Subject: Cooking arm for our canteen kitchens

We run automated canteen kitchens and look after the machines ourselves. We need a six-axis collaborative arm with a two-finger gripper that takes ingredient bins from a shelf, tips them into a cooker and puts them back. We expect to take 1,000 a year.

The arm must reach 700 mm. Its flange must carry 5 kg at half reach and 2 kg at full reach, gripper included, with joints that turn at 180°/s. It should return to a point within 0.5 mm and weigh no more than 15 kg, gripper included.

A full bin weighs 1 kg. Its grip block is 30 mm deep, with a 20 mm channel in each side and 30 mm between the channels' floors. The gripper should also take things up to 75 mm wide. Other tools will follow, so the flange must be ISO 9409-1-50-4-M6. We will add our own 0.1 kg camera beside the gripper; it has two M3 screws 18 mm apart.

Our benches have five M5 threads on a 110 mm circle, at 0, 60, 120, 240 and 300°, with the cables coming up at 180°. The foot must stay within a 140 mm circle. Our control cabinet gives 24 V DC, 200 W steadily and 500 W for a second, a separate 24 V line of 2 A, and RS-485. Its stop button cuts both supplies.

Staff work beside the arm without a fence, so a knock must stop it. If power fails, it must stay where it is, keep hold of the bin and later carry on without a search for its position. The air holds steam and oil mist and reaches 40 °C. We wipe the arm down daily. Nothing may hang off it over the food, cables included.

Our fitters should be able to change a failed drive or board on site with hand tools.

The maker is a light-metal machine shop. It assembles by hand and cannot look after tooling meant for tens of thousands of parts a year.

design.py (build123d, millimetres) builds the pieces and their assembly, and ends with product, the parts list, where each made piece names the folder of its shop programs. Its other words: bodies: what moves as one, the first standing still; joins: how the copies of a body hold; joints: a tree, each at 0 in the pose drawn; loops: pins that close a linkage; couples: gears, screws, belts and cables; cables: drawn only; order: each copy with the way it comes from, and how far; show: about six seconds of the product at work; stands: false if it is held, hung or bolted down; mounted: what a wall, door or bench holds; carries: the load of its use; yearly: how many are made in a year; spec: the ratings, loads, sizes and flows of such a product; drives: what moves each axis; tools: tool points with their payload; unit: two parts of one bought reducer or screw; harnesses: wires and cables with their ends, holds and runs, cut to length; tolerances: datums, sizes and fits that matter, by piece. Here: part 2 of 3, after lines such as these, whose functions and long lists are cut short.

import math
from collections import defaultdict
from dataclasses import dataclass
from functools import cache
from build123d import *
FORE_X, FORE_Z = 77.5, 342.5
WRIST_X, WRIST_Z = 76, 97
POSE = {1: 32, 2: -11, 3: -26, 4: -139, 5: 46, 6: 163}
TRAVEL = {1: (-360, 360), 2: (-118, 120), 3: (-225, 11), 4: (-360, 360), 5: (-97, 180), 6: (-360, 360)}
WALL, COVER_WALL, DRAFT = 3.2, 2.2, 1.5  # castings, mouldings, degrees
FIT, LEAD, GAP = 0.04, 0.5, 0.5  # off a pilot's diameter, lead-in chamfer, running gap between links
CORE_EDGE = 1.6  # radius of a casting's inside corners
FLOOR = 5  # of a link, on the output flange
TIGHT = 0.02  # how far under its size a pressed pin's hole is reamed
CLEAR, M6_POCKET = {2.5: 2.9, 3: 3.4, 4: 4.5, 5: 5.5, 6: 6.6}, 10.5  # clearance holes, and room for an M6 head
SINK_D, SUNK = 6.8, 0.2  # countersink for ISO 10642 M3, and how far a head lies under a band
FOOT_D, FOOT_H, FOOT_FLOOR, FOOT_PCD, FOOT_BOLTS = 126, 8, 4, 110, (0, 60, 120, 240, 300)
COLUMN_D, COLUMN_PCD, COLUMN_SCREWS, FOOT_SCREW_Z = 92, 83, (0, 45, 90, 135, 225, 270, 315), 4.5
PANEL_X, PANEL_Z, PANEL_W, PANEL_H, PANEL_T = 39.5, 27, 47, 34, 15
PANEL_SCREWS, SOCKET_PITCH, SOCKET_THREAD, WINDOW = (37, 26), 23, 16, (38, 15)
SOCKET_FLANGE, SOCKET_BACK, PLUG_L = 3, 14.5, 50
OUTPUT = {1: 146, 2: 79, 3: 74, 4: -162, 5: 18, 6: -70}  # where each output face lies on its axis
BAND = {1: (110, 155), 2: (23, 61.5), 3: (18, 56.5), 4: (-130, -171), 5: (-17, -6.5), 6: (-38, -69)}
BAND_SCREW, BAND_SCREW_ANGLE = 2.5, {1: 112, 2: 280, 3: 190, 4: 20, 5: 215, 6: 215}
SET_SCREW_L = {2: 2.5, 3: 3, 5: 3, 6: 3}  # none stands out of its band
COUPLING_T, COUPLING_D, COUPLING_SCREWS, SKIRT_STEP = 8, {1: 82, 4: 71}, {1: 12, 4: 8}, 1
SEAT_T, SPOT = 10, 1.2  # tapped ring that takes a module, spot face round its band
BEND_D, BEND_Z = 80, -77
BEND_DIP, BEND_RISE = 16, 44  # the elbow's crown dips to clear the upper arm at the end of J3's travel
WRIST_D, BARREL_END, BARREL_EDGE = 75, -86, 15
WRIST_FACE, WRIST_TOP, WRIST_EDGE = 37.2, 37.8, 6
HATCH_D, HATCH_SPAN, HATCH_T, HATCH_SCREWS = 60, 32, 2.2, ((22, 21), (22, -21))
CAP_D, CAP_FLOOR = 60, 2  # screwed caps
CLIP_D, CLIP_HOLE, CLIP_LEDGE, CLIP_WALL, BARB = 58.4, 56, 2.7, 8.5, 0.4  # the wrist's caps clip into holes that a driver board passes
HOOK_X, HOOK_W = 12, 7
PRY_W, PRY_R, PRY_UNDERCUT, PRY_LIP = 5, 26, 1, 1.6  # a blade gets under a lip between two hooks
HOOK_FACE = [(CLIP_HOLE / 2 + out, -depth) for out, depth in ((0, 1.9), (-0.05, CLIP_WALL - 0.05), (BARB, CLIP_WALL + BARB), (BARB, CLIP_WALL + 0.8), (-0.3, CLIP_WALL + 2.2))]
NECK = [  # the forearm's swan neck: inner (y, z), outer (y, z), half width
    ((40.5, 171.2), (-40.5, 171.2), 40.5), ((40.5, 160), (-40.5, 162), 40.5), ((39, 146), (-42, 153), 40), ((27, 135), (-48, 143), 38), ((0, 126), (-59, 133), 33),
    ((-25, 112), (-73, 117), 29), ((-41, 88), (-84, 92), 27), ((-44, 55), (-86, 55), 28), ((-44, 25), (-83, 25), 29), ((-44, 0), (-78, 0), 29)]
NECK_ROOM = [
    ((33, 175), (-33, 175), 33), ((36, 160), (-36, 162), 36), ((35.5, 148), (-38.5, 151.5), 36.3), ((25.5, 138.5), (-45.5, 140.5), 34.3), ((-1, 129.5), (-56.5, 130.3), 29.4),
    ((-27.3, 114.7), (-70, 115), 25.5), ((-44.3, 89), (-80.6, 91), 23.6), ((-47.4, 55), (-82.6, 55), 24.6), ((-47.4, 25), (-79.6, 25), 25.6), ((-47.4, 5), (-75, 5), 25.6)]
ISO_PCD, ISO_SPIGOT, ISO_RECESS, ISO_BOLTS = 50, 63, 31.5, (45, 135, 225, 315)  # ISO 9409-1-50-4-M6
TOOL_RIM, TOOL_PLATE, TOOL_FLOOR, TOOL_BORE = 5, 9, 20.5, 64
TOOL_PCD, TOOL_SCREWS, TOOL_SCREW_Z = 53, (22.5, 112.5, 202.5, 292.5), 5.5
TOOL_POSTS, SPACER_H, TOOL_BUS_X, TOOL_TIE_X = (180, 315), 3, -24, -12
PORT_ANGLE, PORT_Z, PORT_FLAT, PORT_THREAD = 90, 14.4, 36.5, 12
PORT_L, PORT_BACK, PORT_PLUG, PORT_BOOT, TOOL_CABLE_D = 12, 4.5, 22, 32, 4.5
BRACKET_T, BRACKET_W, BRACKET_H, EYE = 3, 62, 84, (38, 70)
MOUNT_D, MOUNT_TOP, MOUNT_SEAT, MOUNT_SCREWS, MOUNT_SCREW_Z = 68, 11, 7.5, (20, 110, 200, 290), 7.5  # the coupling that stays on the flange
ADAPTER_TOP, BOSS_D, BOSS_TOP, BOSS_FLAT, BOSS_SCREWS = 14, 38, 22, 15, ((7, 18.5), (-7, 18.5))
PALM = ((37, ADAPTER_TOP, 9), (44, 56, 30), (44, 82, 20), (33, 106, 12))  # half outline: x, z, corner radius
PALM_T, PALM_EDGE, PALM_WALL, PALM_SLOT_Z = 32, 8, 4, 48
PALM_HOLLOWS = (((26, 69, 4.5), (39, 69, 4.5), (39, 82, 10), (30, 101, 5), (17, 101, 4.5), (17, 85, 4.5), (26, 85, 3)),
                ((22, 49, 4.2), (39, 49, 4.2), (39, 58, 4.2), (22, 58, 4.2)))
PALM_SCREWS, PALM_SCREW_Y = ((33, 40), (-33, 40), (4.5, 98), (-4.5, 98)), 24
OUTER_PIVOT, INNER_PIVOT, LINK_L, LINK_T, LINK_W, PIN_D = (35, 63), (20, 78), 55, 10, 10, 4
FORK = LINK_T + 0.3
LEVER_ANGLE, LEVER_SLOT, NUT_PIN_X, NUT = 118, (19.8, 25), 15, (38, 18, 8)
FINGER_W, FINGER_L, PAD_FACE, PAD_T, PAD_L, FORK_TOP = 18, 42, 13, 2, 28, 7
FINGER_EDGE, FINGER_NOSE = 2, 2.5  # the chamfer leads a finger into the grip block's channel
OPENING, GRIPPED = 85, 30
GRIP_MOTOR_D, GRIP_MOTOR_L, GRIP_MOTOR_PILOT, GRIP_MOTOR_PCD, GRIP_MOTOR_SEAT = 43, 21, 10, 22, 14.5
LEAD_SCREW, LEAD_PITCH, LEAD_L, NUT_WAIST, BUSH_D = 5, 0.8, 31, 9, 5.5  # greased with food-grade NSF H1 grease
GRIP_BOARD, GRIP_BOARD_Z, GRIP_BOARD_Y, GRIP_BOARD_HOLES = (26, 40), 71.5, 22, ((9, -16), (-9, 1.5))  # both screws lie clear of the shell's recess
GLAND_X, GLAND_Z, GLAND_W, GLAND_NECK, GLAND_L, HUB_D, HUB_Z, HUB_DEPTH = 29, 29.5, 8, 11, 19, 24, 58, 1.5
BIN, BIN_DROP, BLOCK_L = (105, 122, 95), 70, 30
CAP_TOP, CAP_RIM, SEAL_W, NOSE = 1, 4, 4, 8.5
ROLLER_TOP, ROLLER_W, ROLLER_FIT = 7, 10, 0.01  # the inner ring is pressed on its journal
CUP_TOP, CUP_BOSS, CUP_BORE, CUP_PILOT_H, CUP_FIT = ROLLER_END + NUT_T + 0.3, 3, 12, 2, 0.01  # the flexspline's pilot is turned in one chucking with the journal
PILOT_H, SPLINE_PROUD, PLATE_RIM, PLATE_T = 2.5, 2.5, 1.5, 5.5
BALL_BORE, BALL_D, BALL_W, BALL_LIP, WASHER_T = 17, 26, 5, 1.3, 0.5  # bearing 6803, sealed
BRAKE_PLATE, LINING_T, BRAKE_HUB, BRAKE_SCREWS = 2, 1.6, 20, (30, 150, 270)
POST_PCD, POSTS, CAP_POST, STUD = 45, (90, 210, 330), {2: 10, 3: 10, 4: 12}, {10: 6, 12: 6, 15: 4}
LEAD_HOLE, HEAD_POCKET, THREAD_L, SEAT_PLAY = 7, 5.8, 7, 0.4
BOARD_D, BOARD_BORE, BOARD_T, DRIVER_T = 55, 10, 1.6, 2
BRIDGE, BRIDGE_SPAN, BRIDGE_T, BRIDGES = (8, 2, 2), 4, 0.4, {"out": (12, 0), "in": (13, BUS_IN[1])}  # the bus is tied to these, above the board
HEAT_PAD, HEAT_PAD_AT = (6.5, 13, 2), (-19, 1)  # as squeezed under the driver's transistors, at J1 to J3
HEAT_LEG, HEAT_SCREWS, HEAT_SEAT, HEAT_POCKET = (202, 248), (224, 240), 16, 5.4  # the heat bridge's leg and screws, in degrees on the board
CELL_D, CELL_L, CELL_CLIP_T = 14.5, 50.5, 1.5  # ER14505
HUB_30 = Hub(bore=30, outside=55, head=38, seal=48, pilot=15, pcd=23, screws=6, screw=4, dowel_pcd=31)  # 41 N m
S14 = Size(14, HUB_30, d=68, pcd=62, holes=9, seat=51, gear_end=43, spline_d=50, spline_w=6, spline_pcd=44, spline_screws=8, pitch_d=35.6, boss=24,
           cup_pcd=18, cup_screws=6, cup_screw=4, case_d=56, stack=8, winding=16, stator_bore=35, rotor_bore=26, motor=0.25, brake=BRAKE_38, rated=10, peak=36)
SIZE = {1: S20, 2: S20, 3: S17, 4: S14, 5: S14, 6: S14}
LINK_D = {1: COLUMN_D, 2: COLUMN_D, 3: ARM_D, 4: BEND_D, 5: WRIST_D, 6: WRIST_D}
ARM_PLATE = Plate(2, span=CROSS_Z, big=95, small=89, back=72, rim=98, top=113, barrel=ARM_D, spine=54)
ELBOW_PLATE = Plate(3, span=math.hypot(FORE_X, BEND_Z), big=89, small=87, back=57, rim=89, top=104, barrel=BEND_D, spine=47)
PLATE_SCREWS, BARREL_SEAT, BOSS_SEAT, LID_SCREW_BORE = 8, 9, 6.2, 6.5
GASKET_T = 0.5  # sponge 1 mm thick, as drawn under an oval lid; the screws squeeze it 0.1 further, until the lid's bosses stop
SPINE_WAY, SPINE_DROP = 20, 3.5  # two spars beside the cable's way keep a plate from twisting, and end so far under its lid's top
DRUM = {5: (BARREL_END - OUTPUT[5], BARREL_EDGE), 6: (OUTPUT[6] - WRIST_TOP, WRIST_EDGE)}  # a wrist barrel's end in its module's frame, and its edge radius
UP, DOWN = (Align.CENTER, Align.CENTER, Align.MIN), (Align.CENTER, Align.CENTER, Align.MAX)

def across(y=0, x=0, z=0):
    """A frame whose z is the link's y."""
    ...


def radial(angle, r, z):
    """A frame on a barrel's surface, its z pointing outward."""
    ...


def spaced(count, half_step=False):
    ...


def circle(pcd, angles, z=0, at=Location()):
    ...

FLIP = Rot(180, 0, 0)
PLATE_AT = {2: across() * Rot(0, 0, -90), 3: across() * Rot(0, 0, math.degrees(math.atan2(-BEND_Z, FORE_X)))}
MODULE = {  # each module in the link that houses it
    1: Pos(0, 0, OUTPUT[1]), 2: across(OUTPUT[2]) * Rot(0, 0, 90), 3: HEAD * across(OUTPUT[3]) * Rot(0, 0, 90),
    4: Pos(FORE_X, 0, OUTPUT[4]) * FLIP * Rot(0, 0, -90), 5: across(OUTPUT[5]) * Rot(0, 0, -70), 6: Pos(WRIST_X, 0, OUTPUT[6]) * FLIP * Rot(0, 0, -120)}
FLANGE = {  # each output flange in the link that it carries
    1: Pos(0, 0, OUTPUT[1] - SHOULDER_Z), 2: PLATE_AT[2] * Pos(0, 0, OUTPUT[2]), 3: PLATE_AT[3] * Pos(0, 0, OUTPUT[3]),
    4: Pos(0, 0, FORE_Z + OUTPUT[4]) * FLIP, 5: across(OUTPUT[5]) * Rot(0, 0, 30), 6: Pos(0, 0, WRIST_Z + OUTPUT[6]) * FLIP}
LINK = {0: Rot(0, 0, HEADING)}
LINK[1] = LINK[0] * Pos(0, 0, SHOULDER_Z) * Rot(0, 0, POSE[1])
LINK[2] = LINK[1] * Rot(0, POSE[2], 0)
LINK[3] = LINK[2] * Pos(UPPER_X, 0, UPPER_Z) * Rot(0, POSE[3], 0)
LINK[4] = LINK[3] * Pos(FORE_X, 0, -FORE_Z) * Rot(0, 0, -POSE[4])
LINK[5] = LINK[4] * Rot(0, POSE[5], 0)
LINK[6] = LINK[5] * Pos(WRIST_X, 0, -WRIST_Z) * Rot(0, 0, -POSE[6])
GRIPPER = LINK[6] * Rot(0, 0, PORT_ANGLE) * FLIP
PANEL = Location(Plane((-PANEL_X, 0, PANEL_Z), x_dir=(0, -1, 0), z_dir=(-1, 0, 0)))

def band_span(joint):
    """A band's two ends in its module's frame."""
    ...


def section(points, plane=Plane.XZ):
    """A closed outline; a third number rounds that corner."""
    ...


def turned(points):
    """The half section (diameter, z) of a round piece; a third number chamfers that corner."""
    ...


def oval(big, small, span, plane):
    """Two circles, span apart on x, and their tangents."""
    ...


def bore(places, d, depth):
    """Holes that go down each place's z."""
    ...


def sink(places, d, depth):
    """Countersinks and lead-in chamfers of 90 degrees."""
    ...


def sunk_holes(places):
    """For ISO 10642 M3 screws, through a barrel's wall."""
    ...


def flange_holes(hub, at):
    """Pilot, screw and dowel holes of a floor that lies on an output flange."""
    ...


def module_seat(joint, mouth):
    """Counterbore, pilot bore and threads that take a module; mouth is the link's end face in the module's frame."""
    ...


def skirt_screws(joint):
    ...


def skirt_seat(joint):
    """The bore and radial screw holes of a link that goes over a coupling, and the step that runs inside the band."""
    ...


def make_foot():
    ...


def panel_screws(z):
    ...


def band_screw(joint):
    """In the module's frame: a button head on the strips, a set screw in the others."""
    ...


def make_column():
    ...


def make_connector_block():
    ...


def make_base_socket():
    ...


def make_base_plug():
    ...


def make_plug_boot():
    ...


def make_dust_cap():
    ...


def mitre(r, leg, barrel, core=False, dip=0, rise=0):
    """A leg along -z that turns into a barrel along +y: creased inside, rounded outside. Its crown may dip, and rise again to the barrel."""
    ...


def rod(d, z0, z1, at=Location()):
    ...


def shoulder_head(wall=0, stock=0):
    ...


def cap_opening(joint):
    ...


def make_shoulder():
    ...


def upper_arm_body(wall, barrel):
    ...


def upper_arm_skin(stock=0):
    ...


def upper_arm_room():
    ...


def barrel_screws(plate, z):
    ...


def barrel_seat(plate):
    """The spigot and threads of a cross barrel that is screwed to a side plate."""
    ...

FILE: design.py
def make_upper_arm():
    with BuildPart() as arm:
        add(upper_arm_skin())
        add(upper_arm_room(), mode=Mode.SUBTRACT)
        module_seat(3, band_span(3)[0])
        cap_opening(3)
        barrel_seat(ARM_PLATE)
    return arm.part


@cache
def elbow_bend_skin(wall=0):
    return mitre(BEND_D / 2 - wall, BEND_Z - OUTPUT[4] - 2 * GAP, ELBOW_PLATE.back + PILOT_H, False, BEND_DIP, BEND_RISE).moved(Pos(FORE_X, 0, BEND_Z))


def elbow_bend_room():
    room = mitre(BEND_D / 2 - WALL, 45, ELBOW_PLATE.back - SEAT_T, True, BEND_DIP, BEND_RISE).moved(Pos(FORE_X, 0, BEND_Z))
    throat = rod(ELBOW_PLATE.spigot - 7, ELBOW_PLATE.back - SEAT_T - 1, ELBOW_PLATE.back + PILOT_H, across(x=FORE_X, z=BEND_Z))
    return room.cut(rod(BEND_D - 2, -S14.seat - SEAT_T, 0, MODULE[4])).fuse(throat)


def make_elbow_bend():
    with BuildPart() as bend:
        add(elbow_bend_skin())
        add(elbow_bend_room(), mode=Mode.SUBTRACT)
        module_seat(4, -2 * GAP)
        cap_opening(4)
        barrel_seat(ELBOW_PLATE)
        bore([MODULE[4] * band_screw(4)], BAND_SCREW, 8)
    return bend.part


def swan_neck(rows):
    """A loft through ovals that span from the inner to the outer outline."""
    sections = []
    for inner, outer, half in rows:
        a, b = Vector(0, *inner), Vector(0, *outer)
        points = [(a + b) / 2 + (b - a) / 2 * math.cos(t) + Vector(half * math.sin(t), 0, 0) for t in map(math.radians, spaced(16))]
        sections.append(Wire([Edge.make_spline(points, periodic=True, parameters=list(range(17)))]))
    return Solid.make_loft(sections)


def drum(joint, wall=0):
    """A wrist barrel with its rounded end, or with wall the room in it."""
    (end, edge), r = DRUM[joint], WRIST_D / 2 - wall
    mouth, end = (-S14.seat - SEAT_T, end + CLIP_WALL) if wall else (band_span(joint)[0], end)
    return Solid.revolve(section([(0, mouth), (r, mouth, CORE_EDGE) if wall else (r, mouth), (r, end, 5 if wall else edge), (0, end)]).face(), 360, Axis.Z).moved(MODULE[joint])


def drum_end(joint):
    return MODULE[joint] * Pos(0, 0, DRUM[joint][0]) * FLIP


def clip_opening(joint):
    bore([drum_end(joint)], CLIP_D, CLIP_LEDGE)
    bore([drum_end(joint)], CLIP_HOLE, CLIP_WALL + 1)


def forearm_skin():
    skirt = rod(BEND_D, NECK[0][0][1], FORE_Z + OUTPUT[4] + GAP)
    return swan_neck(NECK).fuse(drum(5), skirt)


def forearm_room():
    return swan_neck(NECK_ROOM).fuse(drum(5, WALL))


def make_forearm():
    with BuildPart() as forearm:
        add(forearm_skin())
        add(forearm_room(), mode=Mode.SUBTRACT)
        module_seat(5, band_span(5)[0])
        clip_opening(5)
        skirt_seat(4)
    return forearm.part


def wrist_skin():
    outline = oval(WRIST_D - 0.2, WRIST_D - 0.2, WRIST_X + 10, Plane(across()))
    with BuildPart(mode=Mode.PRIVATE) as skin:
        extrude(outline, WRIST_FACE, taper=DRAFT)
        fillet(skin.faces().sort_by(Axis.Y)[-1].edges(), WRIST_EDGE)
        extrude(outline, BAND[5][1] + GAP, taper=DRAFT)
        split(bisect_by=Plane.YZ.offset(WRIST_X - 2), keep=Keep.BOTTOM)
        add(drum(6))
    return skin.part


def wrist_room():
    floor = OUTPUT[5] + FLOOR
    with BuildPart(mode=Mode.PRIVATE) as room:
        extrude(oval(HATCH_D - 6, HATCH_D - 6, HATCH_SPAN, Plane(across(floor))), WRIST_FACE - floor)
        with BuildSketch(Plane(across(floor))):  # bosses for the lid's screws
            with Locations(*[(x, 1.2 * y) for x, y in HATCH_SCREWS]):
                SlotOverall(17, 8, rotation=90)
        extrude(amount=WRIST_FACE - floor, mode=Mode.SUBTRACT)
        extrude(section([(39, 4, 4), (62, 4, 4), (62, -31, 4), (39, -31, 4)], Plane(across(1))), 30)  # the cable's way from J5 to J6
        add(drum(6, WALL))
    return room.part


def make_wrist():
    with BuildPart() as wrist:
        add(wrist_skin())
        add(wrist_room(), mode=Mode.SUBTRACT)
        module_seat(6, band_span(6)[0])
        clip_opening(6)
        bore([FLANGE[5]], S14.d + 2 * GAP, OUTPUT[5] - BAND[5][1])
        flange_holes(HUB_30, FLANGE[5])
        extrude(oval(HATCH_D, HATCH_D, HATCH_SPAN, Plane(across(WRIST_FACE - HATCH_T))), HATCH_T + 1, mode=Mode.SUBTRACT)
        bore([across(WRIST_FACE - HATCH_T) * Pos(x, y) for x, y in HATCH_SCREWS], 3, 7)
    return wrist.part


def make_wrist_lid():
    with BuildPart() as lid:
        extrude(oval(HATCH_D - 0.4, HATCH_D - 0.4, HATCH_SPAN, Plane.XY), HATCH_T, taper=DRAFT)
        bore([Pos(x, y, HATCH_T) for x, y in HATCH_SCREWS], CLEAR[3], HATCH_T)
        sink([Pos(x, y, HATCH_T) for x, y in HATCH_SCREWS], SINK_D, 1.8)
    return lid.part


def nose_core(joint, stock=0):
    """The cast pocket that is bored out to clear a module's nose."""
    mouth, floor, d = BAND[joint][1] + GAP - stock, OUTPUT[joint] - 1.5, SIZE[joint].d
    return Solid.revolve(turned([(0, mouth), (d - 1.5, mouth), (d - 4, floor, 1.5), (0, floor)]).face(), 360, Axis.Z)


def cored_bore(plate, stock=0):
    return Solid.make_cone(plate.spigot / 2 - 2, plate.spigot / 2 - 1.5, BARREL_SEAT + stock, Plane((plate.span, 0, plate.back - stock)))


def side_plate_casting(plate, stock=0):
    """The tray as it leaves the die; stock lies on the rim, the collar and the barrel's seat, and in the bores."""
    size, slope = SIZE[plate.joint], 2 * math.tan(math.radians(DRAFT))
    rim, deck, collar = Plane.XY.offset(plate.rim + stock), OUTPUT[plate.joint] + FLOOR, BAND[plate.joint][1] + GAP
    big, small = plate.big + slope * stock, plate.small + slope * stock
    inside = 2 * WALL + slope * (plate.rim + stock - deck)
    floor, crest, tip = plate.back + FLOOR, plate.top - SPINE_DROP, plate.span - plate.spigot / 2 + 5
    with BuildSketch(Plane.XY.offset(deck)) as well:  # beside the deck that lies over the module's nose
        add(oval(big - inside, small - inside, plate.span, Plane.XY))
        Circle(size.d / 2 + 4.5, mode=Mode.SUBTRACT)
        fillet(well.vertices().sort_by(Axis.X)[:2], 3.5)
    with BuildSketch(Plane.XY.offset(floor)) as spine:  # a ring round the output screws, and two spars from it that end between the barrel's screws
        gap, clear, knee = SPINE_WAY / 2, plate.pcd / 4 + 0.8, plate.span - plate.pcd / 2
        Circle(plate.spine / 2 + 1)
        Rectangle(tip, plate.spine, align=(Align.MIN, Align.CENTER))
        Circle(size.hub.pcd / 2 + 5, mode=Mode.SUBTRACT)
        side = [(0, gap), (knee - 8, gap), (knee, clear), (plate.span, clear)]
        Polygon(*[(x, -y) for x, y in side], *reversed(side), align=None, mode=Mode.SUBTRACT)
        fillet(spine.vertices(), 2)
    with BuildPart(mode=Mode.PRIVATE) as room:
        extrude(well.sketch, floor - deck, taper=DRAFT)
        fillet(room.edges().group_by(Axis.Z)[0], CORE_EDGE)
        extrude(oval(big - 2 * WALL, small - 2 * WALL, plate.span, rim), deck - plate.rim - stock, taper=DRAFT)
        with Locations(*[(x, y, plate.back) for x, y in plate.bosses]):
            Cone(6.5, 5.3, plate.rim - plate.back, align=UP, mode=Mode.SUBTRACT)
        with Locations((plate.span, 0, floor)):
            Cone(plate.small / 2 + 1.5, plate.small / 2, BARREL_SEAT - FLOOR, align=UP, mode=Mode.SUBTRACT)
    with BuildPart(mode=Mode.PRIVATE) as tray:
        extrude(oval(big, small, plate.span, rim), plate.back - plate.rim - stock, taper=DRAFT)
        if collar < plate.back:
            revolve(turned([(0, collar), (LINK_D[plate.joint], collar), (LINK_D[plate.joint] + 0.6, plate.back), (0, plate.back)]))
        for x, z, d in ((0, collar, LINK_D[plate.joint]), (plate.span, plate.back, plate.barrel + 1)) if stock else ():
            with Locations((x, 0, z)):
                Cone(d / 2 - 0.1, d / 2, stock, align=DOWN)
        add(room.part, mode=Mode.SUBTRACT)
        extrude(spine.sketch, crest - floor, taper=DRAFT)
        add(nose_core(plate.joint, stock), mode=Mode.SUBTRACT)
        add(cored_bore(plate, stock), mode=Mode.SUBTRACT)
    return tray.part


def make_side_plate(plate):
    size, face = SIZE[plate.joint], Pos(0, 0, OUTPUT[plate.joint])
    with BuildPart() as tray:
        add(side_plate_casting(plate))
        bore([face], size.d + 2 * GAP, 20)
        flange_holes(size.hub, face)
        bore([Pos(plate.span, 0, plate.back + BARREL_SEAT)], plate.spigot, BARREL_SEAT)
        bore(barrel_screws(plate, plate.back + BARREL_SEAT), CLEAR[4], BARREL_SEAT)
        bore([Pos(x, y, plate.rim) for x, y in plate.bosses], BOSS_SEAT, 2.1)  # the lid's bosses locate here
        bore([Pos(x, y, plate.rim) for x, y in plate.bosses], CLEAR[3], 6)
        bore([Pos(x, y, plate.rim - 6) for x, y in plate.bosses], LID_SCREW_BORE, plate.rim - plate.back)
    return tray.part


def make_oval_lid(plate):
    high = plate.top - plate.rim

    def dome(wall):
        with BuildPart(mode=Mode.PRIVATE) as solid:
            extrude(oval(plate.big - 2 * wall, plate.small - 2 * wall, plate.span, Plane.XY), high - wall, taper=DRAFT)
            fillet(solid.faces().sort_by(Axis.Z)[-1].edges(), 14 - wall)
        return solid.part

    with BuildPart() as lid:
        add(dome(0))
        add(dome(COVER_WALL), mode=Mode.SUBTRACT)
        Box(4 * plate.span, 2 * plate.big, GASKET_T, align=UP, mode=Mode.SUBTRACT)  # room for the gasket
        with Locations(*[(x, y, -2) for x, y in plate.bosses]):
            Cone(2.9, 3.06, high + 0.5, align=UP)
            Cone(1.2, 1.05, high - 0.1, align=UP, mode=Mode.SUBTRACT)  # for a thread-forming screw 2.9
    return lid.part


def make_gasket(plate):
    """It lies on a side plate's rim, under the lid's edge."""
    with BuildPart() as gasket:
        extrude(oval(plate.big - 0.2, plate.small - 0.2, plate.span, Plane.XY), GASKET_T)
        extrude(oval(plate.big - 2 * COVER_WALL, plate.small - 2 * COVER_WALL, plate.span, Plane.XY), GASKET_T, mode=Mode.SUBTRACT)
    return gasket.part


def cap_frame(joint):
    """On the tops of the standoffs, z outward."""
    return MODULE[joint] * Pos(0, 0, -SIZE[joint].board - DRIVER_T - CAP_POST[joint]) * FLIP


def make_cap(joint):
    """The round piece of a link's skin behind a driver board."""
    body = {2: shoulder_head, 3: lambda wall: upper_arm_body(wall, ARM_PLATE.back + PILOT_H), 4: elbow_bend_skin}[joint]
    home, posts = cap_frame(joint).inverse(), circle(POST_PCD, [-a for a in POSTS])
    r = CAP_D / 2 - 0.1
    with BuildPart(mode=Mode.PRIVATE) as hollow:
        Cone(r - 1.7, r - 2.4, 25, align=UP)
        add(body(COVER_WALL).moved(home), mode=Mode.INTERSECT)
    with BuildPart() as cap:
        Cone(r, r - 0.4, 20, align=UP)
        add(hollow.part, mode=Mode.SUBTRACT)
        with Locations(*posts):
            Cone(3.8, 4.2, 20, align=UP)
        add(body(0).moved(home), mode=Mode.INTERSECT)
        with Locations(*[p * Pos(0, 0, CAP_FLOOR) for p in posts]):
            Cone(2.4, 2.75, 20, align=UP, mode=Mode.SUBTRACT)
            Cylinder(CLEAR[2.5] / 2, CAP_FLOOR, align=DOWN, mode=Mode.SUBTRACT)
    return cap.part


def pry_undercut():
    return Solid.make_box(PRY_W, CLIP_D / 2, CLIP_LEDGE - PRY_LIP, Plane((-PRY_W / 2, PRY_R - PRY_UNDERCUT, -CLIP_LEDGE)))


def make_clip_cap(joint):
    home, r, leg = drum_end(joint).inverse(), CLIP_D / 2 - 0.1, CLIP_HOLE / 2
    with BuildPart(mode=Mode.PRIVATE) as hooks:
        revolve(section([(leg - 1.1, -1.5), *HOOK_FACE, (leg - 0.9, HOOK_FACE[-1][1])]))
        with Locations((HOOK_X, 0), (-HOOK_X, 0)):
            Box(HOOK_W, CLIP_D, 30, mode=Mode.INTERSECT)
    with BuildPart() as cap:
        revolve(section([(0, 1), (r - 0.1, 1), (r, -CLIP_LEDGE), (leg - 2, -CLIP_LEDGE), (leg - 3, -COVER_WALL), (0, -COVER_WALL)]))
        add(drum(joint).moved(home), mode=Mode.INTERSECT)
        add(hooks.part)
        with BuildSketch(Plane.XY.offset(-COVER_WALL)):  # closes the pry pocket from below
            with Locations((0, PRY_R - 0.4)):
                RectangleRounded(PRY_W + 2.4, 4.2, 1)
        extrude(amount=-1.7, taper=DRAFT)
        with Locations((0, PRY_R)):
            Box(PRY_W, CLIP_D, 2 * CLIP_LEDGE, align=(Align.CENTER, Align.MIN, Align.CENTER), mode=Mode.SUBTRACT)
        add(pry_undercut(), mode=Mode.SUBTRACT)
    return cap.part


# ---- Tool end: z = 0 is the flange's face, and z runs back to the wrist
PORT = radial(PORT_ANGLE, PORT_FLAT, PORT_Z)


def make_tool_housing():
    back = WRIST_Z + OUTPUT[6]
    with BuildPart() as housing:
        revolve(turned([(TOOL_BORE, TOOL_RIM, LEAD), (WRIST_D, TOOL_RIM, 0.3), (WRIST_D, back + GAP, 0.3), (S14.d + 2, back + GAP), (S14.d + 2, back), (HUB_30.pilot, back, LEAD),
                        (HUB_30.pilot, back - FLOOR, LEAD), (HUB_30.dowel_pcd + 6, back - FLOOR), (HUB_30.dowel_pcd + 6, TOOL_FLOOR), (TOOL_BORE, TOOL_FLOOR)]))
        flange_holes(HUB_30, FLANGE[6])
        bore(circle(TOOL_PCD, TOOL_SCREWS, back), 4, back - TOOL_FLOOR)
        bore(circle(POST_PCD, TOOL_POSTS, back), 2.5, back - TOOL_FLOOR)
        bore([PORT * Pos(0, 0, 2)], 16, 2)
        bore([PORT], PORT_THREAD, 6)  # M12 x 1 panel socket
    return housing.part


def make_tool_flange():
    with BuildPart() as flange:  # ISO 9409-1-50-4-M6
        revolve(turned([(0, 5), (ISO_RECESS, 5), (ISO_RECESS, 0, LEAD), (ISO_SPIGOT, 0, LEAD), (ISO_SPIGOT, 2), (WRIST_D, 2, 1), (WRIST_D, TOOL_RIM),
                        (TOOL_BORE - FIT, TOOL_RIM), (TOOL_BORE - FIT, TOOL_PLATE, LEAD), (0, TOOL_PLATE)]))
        bore(circle(ISO_PCD, (*ISO_BOLTS, 0), TOOL_PLATE), 6, TOOL_PLATE)
        bore(circle(TOOL_PCD, TOOL_SCREWS, TOOL_PLATE), CLEAR[4], TOOL_PLATE)
        bore(circle(TOOL_PCD, TOOL_SCREWS, TOOL_SCREW_Z), 7.5, TOOL_SCREW_Z)
    return flange.part


def make_tool_board():
    """An open ring round the output screws; its gap faces the socket, along x, and the bus is tied to its tongue."""
    with BuildPart() as board:
        with BuildSketch():
            Circle(TOOL_BORE / 2 - 1)
            Circle(16, mode=Mode.SUBTRACT)
            Rectangle(TOOL_BORE, 26, align=(Align.MIN, Align.CENTER), mode=Mode.SUBTRACT)
            with Locations((TOOL_TIE_X - 2, 0)):
                RectangleRounded(10.6, 6.6, 0.8)
            with Locations((TOOL_TIE_X, 3.6), (TOOL_TIE_X, -3.6)):
                RectangleRounded(3, 4, 1, mode=Mode.SUBTRACT)
            with Locations(*circle(TOOL_PCD + 6, [PORT_ANGLE - a for a in TOOL_SCREWS if abs(PORT_ANGLE - a) > 45])):
                SlotOverall(11, 5, mode=Mode.SUBTRACT)
            with Locations(*circle(POST_PCD, [PORT_ANGLE - a for a in TOOL_POSTS])):
                Circle(2.7 / 2, mode=Mode.SUBTRACT)
        extrude(amount=BOARD_T)
    return board.part


def make_tool_socket():
    with BuildPart() as socket:  # M12 A-coded, 12 pins
        revolve(turned([(0, -PORT_BACK), (PORT_THREAD, -PORT_BACK, LEAD), (PORT_THREAD, 0), (15, 0), (15, 3, LEAD), (13.5, 3), (13.5, PORT_L), (12, PORT_L), (12, 4), (0, 4)]))
    return socket.part


def make_tool_plug():
    """Angled; the cable leaves along -y."""
    with BuildPart() as plug:
        revolve(turned([(0, -7), (12, -7), (12, 0), (15, 0), (15, 10, LEAD), (13, 10), (13, PORT_PLUG + 7, 2), (0, PORT_PLUG + 7)]))
        with Locations(Pos(0, 0, PORT_PLUG) * Rot(90, 0, 0)):
            Cone(5.8, 3.6, PORT_BOOT, align=UP)
    return plug.part


# ---- Gripper
def make_camera_bracket():
    with BuildPart() as bracket:
        with BuildSketch():
            Circle(WRIST_D / 2)
            RectangleRounded(BRACKET_W, BRACKET_H, 6, align=(Align.CENTER, Align.MIN))
            with Locations(EYE):
                Circle(13)
                Circle(9.5, mode=Mode.SUBTRACT)
            with Locations(*[(x, BRACKET_H - 19) for x in (-9, 0, 9)]):
                SlotOverall(24, 4, rotation=90, mode=Mode.SUBTRACT)
            Circle(ISO_RECESS / 2 + 0.15, mode=Mode.SUBTRACT)
            with Locations(*circle(ISO_PCD, (*ISO_BOLTS, PORT_ANGLE))):
                Circle(CLEAR[6] / 2, mode=Mode.SUBTRACT)
        extrude(amount=BRACKET_T)
    return bracket.part


BOSS_THREADS = [Rot(0, 0, a) * across(BOSS_FLAT, x, z) for x, z in BOSS_SCREWS for a in (0, 180)]


def mount_screws(d):
    return [radial(a, d / 2, MOUNT_SCREW_Z) for a in MOUNT_SCREWS]


def make_gripper_coupling():
    """It is bolted to the tool flange first; the closed gripper goes over it, and is screwed to it from the side."""
    with BuildPart() as coupling:  # ISO 9409-1-50-4-M6
        revolve(turned([(ISO_RECESS - 8, -3), (ISO_RECESS - FIT, -3, LEAD), (ISO_RECESS - FIT, BRACKET_T), (MOUNT_D - FIT, BRACKET_T, LEAD), (MOUNT_D - FIT, MOUNT_TOP, LEAD),
                        (ISO_RECESS - 8, MOUNT_TOP)]))
        bore(circle(ISO_PCD, ISO_BOLTS, MOUNT_TOP), CLEAR[6], MOUNT_TOP)
        bore(circle(ISO_PCD, ISO_BOLTS, MOUNT_TOP), M6_POCKET, MOUNT_TOP - MOUNT_SEAT)
        bore(circle(ISO_PCD, [PORT_ANGLE], MOUNT_TOP), 6 - TIGHT, MOUNT_TOP)
        bore(mount_screws(MOUNT_D), 3, THREAD_L)
    return coupling.part


def make_gripper_adapter():
    with BuildPart() as adapter:
        revolve(turned([(0, MOUNT_TOP), (MOUNT_D, MOUNT_TOP), (MOUNT_D, BRACKET_T + 0.2, LEAD), (WRIST_D, BRACKET_T + 0.2, 0.3), (WRIST_D, ADAPTER_TOP, 1), (BOSS_D, ADAPTER_TOP),
                        (BOSS_D, BOSS_TOP, LEAD), (GRIP_MOTOR_PILOT, BOSS_TOP), (GRIP_MOTOR_PILOT, BOSS_TOP - 2), (0, BOSS_TOP - 2)]))
        with Locations(*[(0, side * (BOSS_FLAT + 5), ADAPTER_TOP) for side in (1, -1)]):
            Box(BOSS_D, 10, 10, align=UP, mode=Mode.SUBTRACT)
        bore(circle(ISO_PCD, ISO_BOLTS, ADAPTER_TOP), M6_POCKET, ADAPTER_TOP - MOUNT_TOP)
        bore(circle(ISO_PCD, [PORT_ANGLE], ADAPTER_TOP), 6, ADAPTER_TOP - MOUNT_TOP)  # the coupling's dowel clocks it
        sunk_holes(mount_screws(WRIST_D))
        bore(BOSS_THREADS, 3, THREAD_L)
        bore(circle(GRIP_MOTOR_PCD, (0, 180), BOSS_TOP), CLEAR[3], BOSS_TOP)
        bore(circle(GRIP_MOTOR_PCD, (0, 180), GRIP_MOTOR_SEAT), 6, BOSS_TOP)
    return adapter.part


def both_sides(half):
    return [*half, *[(-x, *rest) for x, *rest in reversed(half)]]


def palm_pockets(lower):
    """A shell's pockets as (sketch, from depth, to depth, largest cutter). A shell lies in its own frame: x across, y along the gripper, z out of the parting face."""
    slot = section([(50, PALM_SLOT_Z), (50, 112), (9, 112), (9, 93, 3), (-9, 93, 3), (-9, 112), (-50, 112), (-50, PALM_SLOT_Z), (-26, PALM_SLOT_Z, 1), (-22, 38), (22, 38), (26, PALM_SLOT_Z, 1)], Plane.XY)
    guide = section(both_sides([(NUT[0] / 2 + 0.05, 36), (NUT[0] / 2 + 0.05, 74.5, 2.5)]), Plane.XY)
    mouth = section(both_sides([(BOSS_D / 2 + 0.1, 5), (BOSS_D / 2 + 0.1, 30)]), Plane.XY)
    room = section(both_sides([(GLAND_X, BOSS_TOP - 0.2, 4.5), (GLAND_X, 46, 4.5), (14, 46, 2), (14, 92.5, 4.5)]), Plane.XY)
    gland = section([(x if lower else -x, GLAND_Z + k * GLAND_W / 2) for x, k in ((15, -1), (48, -1), (48, 1), (15, 1))], Plane.XY)
    with BuildSketch() as hollows:
        for side in (1, -1):
            for outline in PALM_HOLLOWS:
                add(section([(side * x, *rest) for x, *rest in outline], Plane.XY))
    deep = PALM_T - PALM_WALL
    return [(slot, 0, FORK / 2, 8), (mouth, 0, BOSS_FLAT, 8), (room, 0, GRIP_BOARD_Y + SPACER_H if lower else deep, 8), (hollows.sketch, FORK / 2, deep, 8),
            (gland, 0, GLAND_W / 2, 4), (guide, FORK / 2, NUT[1] / 2 + 0.05, 4)]


def make_palm(lower):
    with BuildPart() as shell:
        extrude(section(both_sides(PALM), Plane.XY), PALM_T)
        fillet(shell.edges().group_by(Axis.Z)[-1], PALM_EDGE)
        for sketch, _, depth, _ in palm_pockets(lower):
            extrude(sketch, depth, dir=(0, 0, 1), mode=Mode.SUBTRACT)
        bore([Pos(side * x, y, 12.2) for x, y in (OUTER_PIVOT, INNER_PIVOT) for side in (1, -1)], PIN_D, 12)
        bore([Pos(0, HUB_Z, PALM_T)], HUB_D, HUB_DEPTH)
        for x, y in BOSS_SCREWS + PALM_SCREWS if lower else BOSS_SCREWS:
            bore([Pos(x, y, PALM_T)], CLEAR[3], PALM_T)
            bore([Pos(x, y, PALM_T)], HEAD_POCKET, PALM_T - PALM_SCREW_Y)
        if lower:
            bore([Pos(x, GRIP_BOARD_Z - y, GRIP_BOARD_Y + SPACER_H + 4.4) for x, y in GRIP_BOARD_HOLES], 2.5, 4.4)
        else:
            bore([Pos(x, y, 8) for x, y in PALM_SCREWS], 3, 8)
    return shell.part


def link_angle(gap):
    return math.degrees(math.acos((gap / 2 + PAD_FACE - INNER_PIVOT[0]) / LINK_L))


def nut_z(gap):
    return OUTER_PIVOT[1] - (OUTER_PIVOT[0] - NUT_PIN_X) * math.tan(math.radians(link_angle(gap) + LEVER_ANGLE))


def make_finger_link(driven):
    with BuildPart() as link:
        with BuildSketch() as outline:
            SlotCenterPoint((LINK_L / 2, 0), (LINK_L, 0), LINK_W)
            if driven:  # the nut's pin runs in this lever
                with Locations(Rot(0, 0, LEVER_ANGLE) * Pos(LEVER_SLOT[1] / 2, 0)):
                    SlotCenterToCenter(LEVER_SLOT[1], 8)
                fillet(outline.vertices().sort_by_distance((2, LINK_W / 2, 0))[0], 3.5)
                with Locations(Rot(0, 0, LEVER_ANGLE) * Pos(sum(LEVER_SLOT) / 2, 0)):
                    SlotCenterToCenter(LEVER_SLOT[1] - LEVER_SLOT[0], 3.1, mode=Mode.SUBTRACT)
        extrude(amount=LINK_T / 2, both=True)
        bore([Pos(x, 0, LINK_T / 2) for x in (0, LINK_L)], BUSH_D, LINK_T)
    return link.part


KNUCKLE = (OUTER_PIVOT[0] - INNER_PIVOT[0], OUTER_PIVOT[1] - INNER_PIVOT[1])  # a finger's outer pin, from its inner one


def finger_outline():
    face, (x, y) = PAD_T - PAD_FACE, KNUCKLE
    return section([(face, FINGER_L, FINGER_NOSE), (face, 3, 8), (x, y - 8, 5), (x + 8, y, 5), (7, 9, 10), (-1, 20, 10), (-4, FINGER_L, 3)], Plane.XY)


def make_finger():
    with BuildPart() as finger:
        extrude(finger_outline(), FINGER_W / 2, both=True)
        chamfer(finger.faces().filter_by(Axis.Z).edges(), FINGER_EDGE)
        with Locations((0, FORK_TOP)):
            Box(60, 40, FORK, align=(Align.CENTER, Align.MAX, Align.CENTER), mode=Mode.SUBTRACT)
        bore([Pos(x, y, FINGER_W / 2) for x, y in ((0, 0), KNUCKLE)], PIN_D - TIGHT, FINGER_W)
    return finger.part


def make_finger_pad():
    with BuildPart() as pad:
        with BuildSketch():
            RectangleRounded(FINGER_W - 2 * FINGER_EDGE, PAD_L, 2)
        extrude(amount=PAD_T)
    return pad.part


def make_drive_nut():
    """In a shell's frame: the lead screw runs along y."""
    with BuildPart() as nut:
        Box(NUT[0], NUT[2], NUT[1])
        with BuildSketch(Plane.XZ):
            with Locations(*[(side * (NUT_WAIST / 2 + 10), 0) for side in (1, -1)]):
                RectangleRounded(20, FORK, 1.8)
        extrude(amount=NUT[2], both=True, mode=Mode.SUBTRACT)
        bore([across(NUT[2] / 2)], LEAD_SCREW, NUT[2])
        bore([Pos(side * NUT_PIN_X, 0, NUT[1] / 2) for side in (1, -1)], 3 - TIGHT, NUT[1])
    return nut.part


def make_gripper_motor():
    with BuildPart() as motor:
        revolve(turned([(0, -1.5), (GRIP_MOTOR_PILOT - FIT, -1.5), (GRIP_MOTOR_PILOT - FIT, 0), (GRIP_MOTOR_D, 0, LEAD), (GRIP_MOTOR_D, GRIP_MOTOR_L, 1),
                        (LEAD_SCREW + 1.1, GRIP_MOTOR_L), (LEAD_SCREW + 1.1, 2), (0, 2)]))
        bore(circle(GRIP_MOTOR_PCD, (0, 180), 5), 3, 5)
    return motor.part


def make_gripper_spindle():
    with BuildPart() as spindle:
        revolve(turned([(0, 2.1), (LEAD_SCREW + 1, 2.1), (LEAD_SCREW + 1, GRIP_MOTOR_L), (LEAD_SCREW, GRIP_MOTOR_L), (LEAD_SCREW, GRIP_MOTOR_L + LEAD_L, LEAD), (0, GRIP_MOTOR_L + LEAD_L)]))
    return spindle.part


def make_gripper_board():
    with BuildPart() as board:
        with BuildSketch():
            RectangleRounded(*GRIP_BOARD, 2)
            with Locations(*GRIP_BOARD_HOLES):
                Circle(2.7 / 2, mode=Mode.SUBTRACT)
        extrude(amount=BOARD_T)
    return board.part


def make_strain_relief():
    """Moulded on the gripper's cable, and caught between the shells; z runs outward."""
    with BuildPart() as relief:
        Box(GLAND_W, GLAND_W, GLAND_NECK, align=UP)
        Box(6, GLAND_W + 4, 1.5, align=DOWN)
        revolve(turned([(0, GLAND_NECK), (12, GLAND_NECK), (12, GLAND_NECK + 2), (6, GLAND_L), (0, GLAND_L)]))
        bore([Pos(0, 0, GLAND_L)], TOOL_CABLE_D, GLAND_L + 2)
    return relief.part

def make_bin():
    """An ingredient bin, tipped out; its back is at z = 0, its open end toward -y."""
    with BuildPart() as tub:
        for wall, mode in ((0, Mode.ADD), (1.6, Mode.SUBTRACT)):
            with BuildPart(mode=mode) as solid:
                with BuildSketch(Plane.XZ.offset(BIN_DROP)):
                    with Locations((0, BIN[2] / 2)):
                        RectangleRounded(BIN[0] - 2 * wall, BIN[2] - 2 * wall, 22 - wall)
                extrude(amount=wall - BIN[1])
                fillet(solid.edges().group_by(Axis.Y)[-1], 18 - wall)
    return tub.part


def make_grip_block():
    with BuildPart() as block:
        Box(GRIPPED, 24, BLOCK_L, align=DOWN)
        with Locations((0, 12), (0, -12)):
            Box(GRIPPED + 14, 4, BLOCK_L, align=DOWN)
    return block.part


# ---- Where each copy goes, on which body, how it is joined, and in which order
BODY = ["base", "shoulder", "upper arm", "elbow", "forearm", "wrist", "tool"]
PLACES, BODIES, JOINS = defaultdict(list), {name: [] for name in BODY}, []


def point(at, *p):
    return [round(v, 4) for v in (at * Pos(*(p or (0, 0, 0)))).position]


def way(at, *v):
    return [round(c, 6) for c in (at * Pos(*(v or (0, 0, 1)))).position - at.position]


def place(piece, body, *spots):
    """Notes copies of a piece, and gives their names."""
    names = [f"{piece}-{len(PLACES[piece]) + k + 1}" for k in range(len(spots))]
    PLACES[piece] += spots
    BODIES.setdefault(body, []).extend(names)
    return names


def join(copies, others, how):
    JOINS.extend([a, b, how] for a in copies for b in others)


def put(copies, at, travel, *v, **more):
    return {"put": copies, "from": way(at, *v), "travel": travel, **more}


def group(name, *steps):
    return {"group": name, "steps": list(steps)}


def screws(kind, body, spots, **more):
    """The step that drives parallel screws."""
    return put(place(kind, body, *spots), spots[0], float(kind.rpartition("x")[2]) + 40, **more)


def heat_path(size, body, board):
    """The steps that screw a heat bridge to the motor housing and stick its pad on."""
    bridge, pad = place(f"Heat bridge {size.name}", body, board), place("Thermal pad", body, board * Pos(*HEAT_PAD_AT))
    join(pad, bridge, "glue")
    return [put(bridge, board, 30), screws(f"Screw M2.5x{HEAT_SEAT + 4}", body, circle(size.heat_pcd, HEAT_SCREWS, size.rear + HEAT_SEAT - size.board, board)), put(pad, board, 10)]


def joint_module(j):
    """The copies of one module by their part in it, and the steps that build it and screw it into its link."""
    size, hub, n = SIZE[j], SIZE[j].hub, SIZE[j].name
    at, out, fixed, moved, fast = LINK[j - 1] * MODULE[j], LINK[j] * FLANGE[j], BODY[j - 1], BODY[j], f"J{j} rotor"
    rear, board, back, brake = at * Pos(0, 0, -size.rear), at * Pos(0, 0, -size.board) * FLIP, at * FLIP, size.brake
    balls = [at * Pos(0, 0, -z - BALL_W) for z in (size.gear_end + BALL_LIP, size.rear_ball)]
    c = {key: place(piece, body, *spots) for key, piece, body, *spots in [
        ("housing", f"Gear housing {n}", fixed, at), ("cap", f"Bearing cap {n}", fixed, at), ("seal", f"Lip seal {hub.head}", fixed, at),
        ("outer", f"Crossed roller outer ring {hub.bore}", fixed, at), ("inner", f"Crossed roller inner ring {hub.bore}", moved, out),
        ("flange", f"Output flange {n}", moved, out), ("tube", f"Cable tube {n}", moved, out), ("nut", f"Ring nut {hub.bore}", moved, out),
        ("grommet", "Grommet", moved, out * Pos(0, 0, PILOT_H)), ("dowel", "Dowel 3x8", moved, *circle(hub.dowel_pcd, [180 / hub.screws], -4, out)),
        ("cup", f"Flexspline {n}", moved, out), ("spline", f"Circular spline {n}", fixed, at), ("cam", f"Wave generator {n}", fast, at),
        ("o-ring", f"O-ring {size.spline_d}", fixed, at * Pos(0, 0, SPLINE_PROUD - size.gear_end + 0.6)), ("plate", f"Bearing plate {n}", fixed, at), ("case", f"Motor housing {n}", fixed, at),
        ("stator", f"Stator {size.spline_d}", fixed, at), ("rotor", f"Rotor {size.spline_d}", fast, at), ("shaft", f"Rotor shaft {n}", fast, at),
        ("brake", f"Brake {brake.d}", fixed, rear), ("lining", f"Brake disc {brake.d}", fast, rear), ("magnet", "Motor encoder ring", fast, board),
        ("races", "Ball bearing outer ring", fixed, *balls), ("cones", "Ball bearing inner ring", fast, *balls), ("washer", "Wave washer", fixed, rear * Pos(0, 0, 1)),
        ("posts", f"Standoff {brake.post}", fixed, *[p * FLIP for p in circle(POST_PCD, POSTS, brake.post - size.board, at)]), ("board", "Driver board", fixed, board),
        ("liner", "Board grommet", fixed, board), *[(f"{side} bridge", "Tie bridge", fixed, board * Pos(x, y, DRIVER_T)) for side, (x, y) in BRIDGES.items()]]}
    for a, b, how in (("stator", "case", "glue"), ("rotor", "shaft", "glue"), ("tube", "flange", "glue"), ("seal", "cap", "press"), ("cones", "shaft", "press"), ("inner", "flange", "press"),
                      ("cam", "shaft", "glue"), ("magnet", "shaft", "glue"), ("dowel", "flange", "press"), ("grommet", "tube", "press"), ("liner", "board", "snap"),
                      ("out bridge", "board", "solder"), ("in bridge", "board", "solder")):
        join(c[a], c[b], how)
    join(c["races"][:1], c["plate"], "glue")
    join(c["races"][1:], c["case"], "glue")
    tops = [p * FLIP for p in circle(POST_PCD, POSTS, -size.board - DRIVER_T, at)]
    steps = [
        group(f"J{j} shaft", {"put": c["shaft"]}, put(c["rotor"], back, 55), put([c["cones"][0], c["races"][0]], at, 20), put([c["cones"][1], c["races"][1]], back, 35)),
        group(f"J{j} motor", {"put": c["case"]}, put(c["stator"], at, 35), put(c["washer"], at, 35), put([f"@J{j} shaft"], at, 65), put(c["plate"], at, 20), put(c["cam"], at, 15),
              put(c["lining"] + c["brake"], back, 30), screws(f"Screw M2.5x{brake.screw_seat + 4}", fixed, [p * FLIP for p in circle(POST_PCD, BRAKE_SCREWS, -brake.screw_seat, rear)]),
              put(c["magnet"], back, 15), put(c["posts"], back, 25), *(heat_path(size, fixed, board) if brake.wide else ())),
        group(f"J{j} driver", {"put": c["board"]}, put(c["out bridge"] + c["in bridge"], back, 15), put(c["liner"], back, 15)),
        group(f"J{j} output", {"put": c["flange"]}, put(c["outer"] + c["inner"], back, 25), put(c["nut"], back, 15), put(c["dowel"], at, 10), put(c["tube"], at, 115), put(c["grommet"], at, 10)),
        group(f"J{j} module", {"put": c["housing"]}, put([f"@J{j} output"], at, 115), put(c["cap"], at, 15), put(c["seal"], at, 15), put(c["cup"], back, 100),
              screws(f"Screw M{size.cup_screw}x10", moved, [p * FLIP for p in circle(size.cup_pcd, spaced(size.cup_screws, True), -CUP_TOP - CUP_BOSS, out)]), put(c["spline"], back, 75),
              screws("Screw M3x12", fixed, [p * FLIP for p in circle(size.spline_pcd, spaced(size.spline_screws, True), -size.gear_end, at)]), put(c["o-ring"], back, 70),
              put([f"@J{j} motor"], back, 75), screws(f"Screw M3x{size.seat - 6}", fixed, circle(size.pcd, size.ties, -CAP_RIM, at)),
              put([f"@J{j} driver"], back, 15), put(place(f"Standoff {CAP_POST[j]}", fixed, *tops), back, 15) if j in CAP_POST else screws("Screw M2.5x6", fixed, tops)),
        put([f"@J{j} module"], at, 130), screws(f"Screw M3x{size.seat + 4}", fixed, circle(size.pcd, size.mounts, -CAP_RIM, at))]
    if j not in COUPLING_D:
        steps += [put(place(f"J{j} band", fixed, at), at, 65), screws(f"Set screw M{BAND_SCREW}x{SET_SCREW_L[j]}", fixed, [at * band_screw(j)])]
    return {key: names[0] for key, names in c.items()}, steps


def flange_screws(j):
    hub = SIZE[j].hub
    return screws(f"Screw M{hub.screw}x12", BODY[j], circle(hub.pcd, spaced(hub.screws), FLOOR, LINK[j] * FLANGE[j]))


def coupled_link(j, piece):
    """A link that goes over a coupling, its radial screws, and the band that hides them."""
    out = LINK[j] * FLANGE[j]
    return [put(place(f"J{j} coupling", BODY[j], out), out, 20), flange_screws(j), put(place(piece, BODY[j], LINK[j]), out, 20),
            *[screws("Sunk screw M3x8", BODY[j], [LINK[j] * p * Pos(0, 0, -SUNK)]) for p in skirt_screws(j)],
            {"put": place(f"J{j} band", BODY[j - 1], LINK[j - 1] * MODULE[j]), "in_place": "opened"},
            screws(f"Button screw M{BAND_SCREW}x3", BODY[j - 1], [LINK[j - 1] * MODULE[j] * band_screw(j)])]


def plated_link(plate, piece, barrel):
    j = plate.joint
    at = LINK[j] * PLATE_AT[j]
    tray, mount = place(piece, BODY[j], at), place("Tie mount", BODY[j], TIE_MOUNT[j])
    join(mount, tray, "glue")
    return [put(tray, at, 30), flange_screws(j), put(place(barrel, BODY[j], LINK[j]), at, 130, 0, 0, -1),
            screws("Screw M4x16", BODY[j], [at * p for p in barrel_screws(plate, plate.back + BARREL_SEAT)]), put(mount, at, 35)]


def oval_lid(plate, piece):
    at = LINK[plate.joint] * PLATE_AT[plate.joint] * Pos(0, 0, plate.rim)
    gasket = place(piece.replace("lid", "gasket"), BODY[plate.joint], at)
    join(gasket, [piece.replace("lid", "plate") + "-1"], "glue")
    return [put(gasket, at, 20), put(place(piece, BODY[plate.joint], at), at, 20), screws("Lid screw 2.9x13", BODY[plate.joint], [at * Pos(x, y, -6) * FLIP for x, y in plate.bosses])]


def round_cap(j, piece):
    at = LINK[j - 1] * cap_frame(j)
    return [put(place(piece, BODY[j - 1], at), at, 25), screws("Screw M2.5x6", BODY[j - 1], circle(POST_PCD, [-a for a in POSTS], CAP_FLOOR, at))]


def finger_side(name, at):
    """One finger's parallelogram, built aside."""
    turn = Rot(0, 0, link_angle(GRIPPED))
    outer, inner = at * Pos(*OUTER_PIVOT) * turn, at * Pos(*INNER_PIVOT) * turn
    tip = inner * Pos(LINK_L, 0) * turn.inverse()
    finger, steps = place("Finger", f"{name} finger", tip), []
    pad = place("Finger pad", f"{name} finger", tip * Pos(PAD_T - PAD_FACE, FINGER_L - FINGER_NOSE - PAD_L / 2) * Rot(0, -90, 0))
    pins = place("Pin 4x18", f"{name} finger", *[tip * Pos(x, y, -FINGER_W / 2) for x, y in ((0, 0), KNUCKLE)])
    join(pad, finger, "glue")
    join(pins, finger, "press")
    for piece, body, spot in (("Outer link", f"{name} outer link", outer), ("Inner link", f"{name} inner link", inner)):
        link, bushes = place(piece, body, spot), place("Bush", body, *[spot * Pos(x, 0, -LINK_T / 2) for x in (0, LINK_L)])
        join(bushes, link, "press")
        steps.append(group(body, {"put": link}, put(bushes, at, 15)))
        JOINTS.append({"name": body, "type": "hinge", "on": "tool", "moves": body, "at": point(spot), "axis": way(at)})
    JOINTS.append({"name": f"{name} finger", "type": "hinge", "on": f"{name} outer link", "moves": f"{name} finger", "at": point(outer, LINK_L, 0, 0), "axis": way(at)})
    LOOPS.append({"between": [f"{name} finger", f"{name} inner link"], "at": point(tip), "axis": way(at)})
    LOOPS.append({"between": [f"{name} outer link", "drive nut"], "type": "slot", "at": point(at, NUT_PIN_X, nut_z(GRIPPED), 0), "axis": way(at),
                  "along": way(outer * Rot(0, 0, LEVER_ANGLE), 1, 0, 0)})
    return [*steps, group(f"{name} finger", {"put": finger}, put(pad, at, 10, -1, 0, 0), *[put([f"@{name} {k} link"], at, 40, 0, -1, 0) for k in ("inner", "outer")], put(pins, at, 25))]


TIE_MOUNT = {p.joint: LINK[p.joint] * PLATE_AT[p.joint] * Pos(SIZE[p.joint].d / 2 + 17, 0, p.back + FLOOR) for p in (ARM_PLATE, ELBOW_PLATE)}
JOINTS, LOOPS, PARTS, MODULE_STEPS = [], [], {}, {}
for j in SIZE:
    PARTS[j], MODULE_STEPS[j] = joint_module(j)
    hinge = {"type": "hinge", "on": BODY[j - 1], "axis": way(LINK[j] * FLANGE[j])}
    JOINTS.append({"name": f"J{j}", **hinge, "moves": BODY[j], "at": point(LINK[j] * FLANGE[j], 0, 0, -ROLLER_TOP - ROLLER_W / 2), "range": [end - POSE[j] for end in TRAVEL[j]]})
    JOINTS.append({"name": f"J{j} rotor", **hinge, "moves": f"J{j} rotor", "at": point(LINK[j] * FLANGE[j], 0, 0, -SIZE[j].stack_top)})

PANEL_FACE = LINK[0] * PANEL * Pos(0, 0, PANEL_T)
SOCKETS = [PANEL_FACE * Pos(side * SOCKET_PITCH / 2, 0) for side in (1, -1)]
PLUGS = [p * Pos(0, 0, SOCKET_FLANGE) for p in SOCKETS]
DUST_CAP = LINK[0] * Pos(-126, 101, 27)
CELL = LINK[0] * Pos(0, 0, FOOT_FLOOR + 1.5 * CELL_CLIP_T + CELL_D / 2)
TOOL_BOARD = LINK[6] * Pos(0, 0, TOOL_FLOOR - SPACER_H) * Rot(0, 0, PORT_ANGLE) * FLIP
TOOL_PLUG = LINK[6] * PORT * Pos(0, 0, PORT_L)
LOWER, UPPER = GRIPPER * Rot(90, 0, 0), GRIPPER * Rot(0, 0, 180) * Rot(90, 0, 0)
GRIPPER_BOARD = LOWER * Pos(0, GRIP_BOARD_Z, GRIP_BOARD_Y) * FLIP
GLAND = GRIPPER * radial(0, GLAND_X, GLAND_Z)
FINGER_TIP = INNER_PIVOT[1] + LINK_L * math.sin(math.radians(link_angle(GRIPPED))) + FINGER_L
NUT_TRAVEL = [nut_z(gap) - nut_z(GRIPPED) for gap in (0, OPENING)]
JOINTS += [{"name": "gripper", "type": "hinge", "on": "tool", "moves": "gripper spindle", "at": point(GRIPPER, 0, 0, BOSS_TOP + 10), "axis": way(GRIPPER, 0, 0, -1),
            "range": [360 * mm / LEAD_PITCH for mm in NUT_TRAVEL]},
           {"name": "drive nut", "type": "slide", "on": "tool", "moves": "drive nut", "at": point(GRIPPER, 0, 0, nut_z(GRIPPED)), "axis": way(GRIPPER)}]

ORDER = [  # every screw into metal goes in with thread locker; last, food-grade silicone seals the caps' and wrist lid's seams and fills the screw pockets
    {"put": place("Column", "base", LINK[0])}, *MODULE_STEPS[1],
    group("panel", {"put": place("Connector block", "base", LINK[0] * PANEL)}, put(place("Power socket", "base", SOCKETS[0]) + place("Signal socket", "base", SOCKETS[1]), PANEL_FACE, 20)),
    put(["@panel"], PANEL_FACE, 20), screws("Screw M3x20", "base", [PANEL_FACE * p for p in panel_screws(0)]),
    group("foot", {"put": place("Foot", "base", LINK[0])}, put(place("Cell clip", "base", CELL), CELL, 15), put(place("Encoder cell", "base", CELL * Rot(0, 90, 0)), CELL, 20)),
    put(["@foot"], FLIP, 25), screws("Screw M4x12", "base", [p * FLIP for p in circle(COLUMN_PCD, COLUMN_SCREWS, FOOT_SCREW_Z, LINK[0])]),
    *coupled_link(1, "Shoulder"), *MODULE_STEPS[2],
    *plated_link(ARM_PLATE, "Upper arm plate", "Upper arm"), *MODULE_STEPS[3],
    *plated_link(ELBOW_PLATE, "Elbow plate", "Elbow bend"), *MODULE_STEPS[4],
    *coupled_link(4, "Forearm"), *MODULE_STEPS[5],
    put(place("Wrist", "wrist", LINK[5]), LINK[5] * FLANGE[5], 70), flange_screws(5), *MODULE_STEPS[6],
    put(place("Tool housing", "tool", LINK[6]), GRIPPER, 15), flange_screws(6),
    put(place("Spacer", "tool", *[p * FLIP for p in circle(POST_PCD, TOOL_POSTS, TOOL_FLOOR, LINK[6])]), GRIPPER, 25),
    put(place("Tool board", "tool", TOOL_BOARD), GRIPPER, 20), screws("Screw M2.5x10", "tool", circle(POST_PCD, [PORT_ANGLE - a for a in TOOL_POSTS], BOARD_T, TOOL_BOARD)),
    put(place("Tool socket", "tool", LINK[6] * PORT), TOOL_PLUG, 15),
    put(place("Tool flange", "tool", LINK[6]), GRIPPER, 15), screws("Screw M4x20", "tool", [p * FLIP for p in circle(TOOL_PCD, TOOL_SCREWS, TOOL_SCREW_Z, LINK[6])]),
    *oval_lid(ARM_PLATE, "Upper arm lid"), *oval_lid(ELBOW_PLATE, "Elbow lid"),
    put(place("Wrist lid", "wrist", LINK[5] * across(WRIST_FACE - HATCH_T)), LINK[5], 15, 0, 1, 0),
    screws("Sunk screw M3x8", "wrist", [LINK[5] * across(WRIST_FACE) * Pos(x, y) for x, y in HATCH_SCREWS]),
    *round_cap(2, "Shoulder cap"), *round_cap(3, "Upper arm cap"), *round_cap(4, "Elbow cap"),
    *[put(place(piece, BODY[j - 1], LINK[j - 1] * drum_end(j) * Rot(0, 0, 90)), LINK[j - 1] * drum_end(j), 15) for j, piece in ((5, "Forearm cap"), (6, "Wrist cap"))],
    *finger_side("left", LOWER), *finger_side("right", UPPER),
    group("linkage", {"put": place("Drive nut", "drive nut", LOWER * Pos(0, nut_z(GRIPPED)))}, put(["@left finger"], LOWER, 40, 1, 0, 0), put(["@right finger"], UPPER, 40, 1, 0, 0),
          put(place("Pin 3x18", "drive nut", *[LOWER * Pos(side * NUT_PIN_X, nut_z(GRIPPED), -NUT[1] / 2) for side in (1, -1)]), LOWER, 30)),
    group("lower shell", {"put": place("Gripper lower shell", "tool", LOWER)},
          put(place("Spacer", "tool", *[GRIPPER_BOARD * Pos(x, y, -SPACER_H) for x, y in GRIP_BOARD_HOLES]), UPPER, 35), put(place("Gripper board", "tool", GRIPPER_BOARD), UPPER, 35),
          screws("Screw M2.5x8", "tool", [GRIPPER_BOARD * Pos(x, y, BOARD_T) for x, y in GRIP_BOARD_HOLES]), put(place("Strain relief", "tool", GLAND), UPPER, 15),
          put(place("Pin 4x24", "tool", *[LOWER * Pos(side * x, y, -12) for x, y in (OUTER_PIVOT, INNER_PIVOT) for side in (1, -1)]), UPPER, 20)),
    group("gripper", {"put": place("Gripper adapter", "tool", GRIPPER)},
          put(place("Gripper motor", "tool", GRIPPER * Pos(0, 0, BOSS_TOP)) + place("Gripper spindle", "gripper spindle", GRIPPER * Pos(0, 0, BOSS_TOP)), GRIPPER, 15),
          screws("Screw M3x12", "tool", [p * FLIP for p in circle(GRIP_MOTOR_PCD, (0, 180), GRIP_MOTOR_SEAT, GRIPPER)]), put(["@linkage"], GRIPPER, 35),
          put(["@lower shell"], LOWER, 55), put(place("Gripper upper shell", "tool", UPPER), UPPER, 45),
          screws("Screw M3x30", "tool", [LOWER * Pos(x, y, PALM_SCREW_Y) for x, y in PALM_SCREWS]),
          *[screws("Screw M3x14", "tool", [shell * Pos(x, y, PALM_SCREW_Y) for x, y in BOSS_SCREWS]) for shell in (LOWER, UPPER)]),
    group("gripper coupling", {"put": place("Gripper coupling", "tool", GRIPPER)}, put(place("Dowel 6x18", "tool", *circle(ISO_PCD, [PORT_ANGLE], -5, GRIPPER)), LINK[6], 20)),
    put(place("Camera bracket", "tool", GRIPPER), GRIPPER, 15), put(["@gripper coupling"], GRIPPER, 20), screws("Screw M6x16", "tool", circle(ISO_PCD, ISO_BOLTS, MOUNT_SEAT, GRIPPER)),
    put(["@gripper"], GRIPPER, 20), *[screws("Sunk screw M3x8", "tool", [GRIPPER * p]) for p in mount_screws(WRIST_D - 2 * SUNK)],
    put(place("Tool plug", "tool", TOOL_PLUG), TOOL_PLUG, 15),
    put(place("Power plug", "base", PLUGS[0]) + place("Power plug boot", "base", PLUGS[0]), PANEL_FACE, 20),
    put(place("Signal plug", "base", PLUGS[1]) + place("Signal plug boot", "base", PLUGS[1]), PANEL_FACE, 20),
    put(place("Dust cap", "base", DUST_CAP), PANEL_FACE, 20),
    put(place("Bin", "left finger", GRIPPER * Pos(0, 0, FINGER_TIP + 2)) + place("Grip block", "left finger", GRIPPER * Pos(0, 0, FINGER_TIP + 2)), GRIPPER, 45)]
join(["Pin 3x18-1", "Pin 3x18-2"], ["Drive nut-1"], "press")
join(["Forearm cap-1"], ["Forearm-1"], "snap")  # the hooks have ramps of 45 degrees, so that a cap can be prised off
join(["Wrist cap-1"], ["Wrist-1"], "snap")
join(["Dowel 6x18-1"], ["Gripper coupling-1"], "press")
join(["Cell clip-1"], ["Foot-1"], "glue")
join(["Encoder cell-1"], ["Cell clip-1"], "snap")


def copies(piece, part):
    return [spot * part for spot in PLACES[piece]]


if __name__ == "__main__":
    assembly = Compound(children=[
        *copies("Foot", make_foot()),  # Foot
        *copies("Column", make_column()),  # Column
        *copies("Connector block", make_connector_block()),  # Connector block
        *copies("Power socket", make_base_socket()),  # Power socket
        *copies("Signal socket", make_base_socket()),  # Signal socket
        *copies("Power plug", make_base_plug()),  # Power plug
        *copies("Signal plug", make_base_plug()),  # Signal plug
        *copies("Power plug boot", make_plug_boot()),  # Power plug boot
        *copies("Signal plug boot", make_plug_boot()),  # Signal plug boot
        *copies("Dust cap", make_dust_cap()),  # Dust cap
        *copies("Shoulder", make_shoulder()),  # Shoulder
        *copies("Upper arm", make_upper_arm()),  # Upper arm
        *copies("Elbow bend", make_elbow_bend()),  # Elbow bend
        *copies("Forearm", make_forearm()),  # Forearm
        *copies("Wrist", make_wrist()),  # Wrist
        *copies("Wrist lid", make_wrist_lid()),  # Wrist lid
        *copies("Upper arm plate", make_side_plate(ARM_PLATE)),  # Upper arm plate
        *copies("Elbow plate", make_side_plate(ELBOW_PLATE)),  # Elbow plate
        *copies("Upper arm lid", make_oval_lid(ARM_PLATE)),  # Upper arm lid
        *copies("Elbow lid", make_oval_lid(ELBOW_PLATE)),  # Elbow lid
        *copies("Upper arm gasket", make_gasket(ARM_PLATE)),  # Upper arm gasket
        *copies("Elbow gasket", make_gasket(ELBOW_PLATE)),  # Elbow gasket
        *copies("Shoulder cap", make_cap(2)),  # Shoulder cap
        *copies("Upper arm cap", make_cap(3)),  # Upper arm cap
        *copies("Elbow cap", make_cap(4)),  # Elbow cap
        *copies("Forearm cap", make_clip_cap(5)),  # Forearm cap
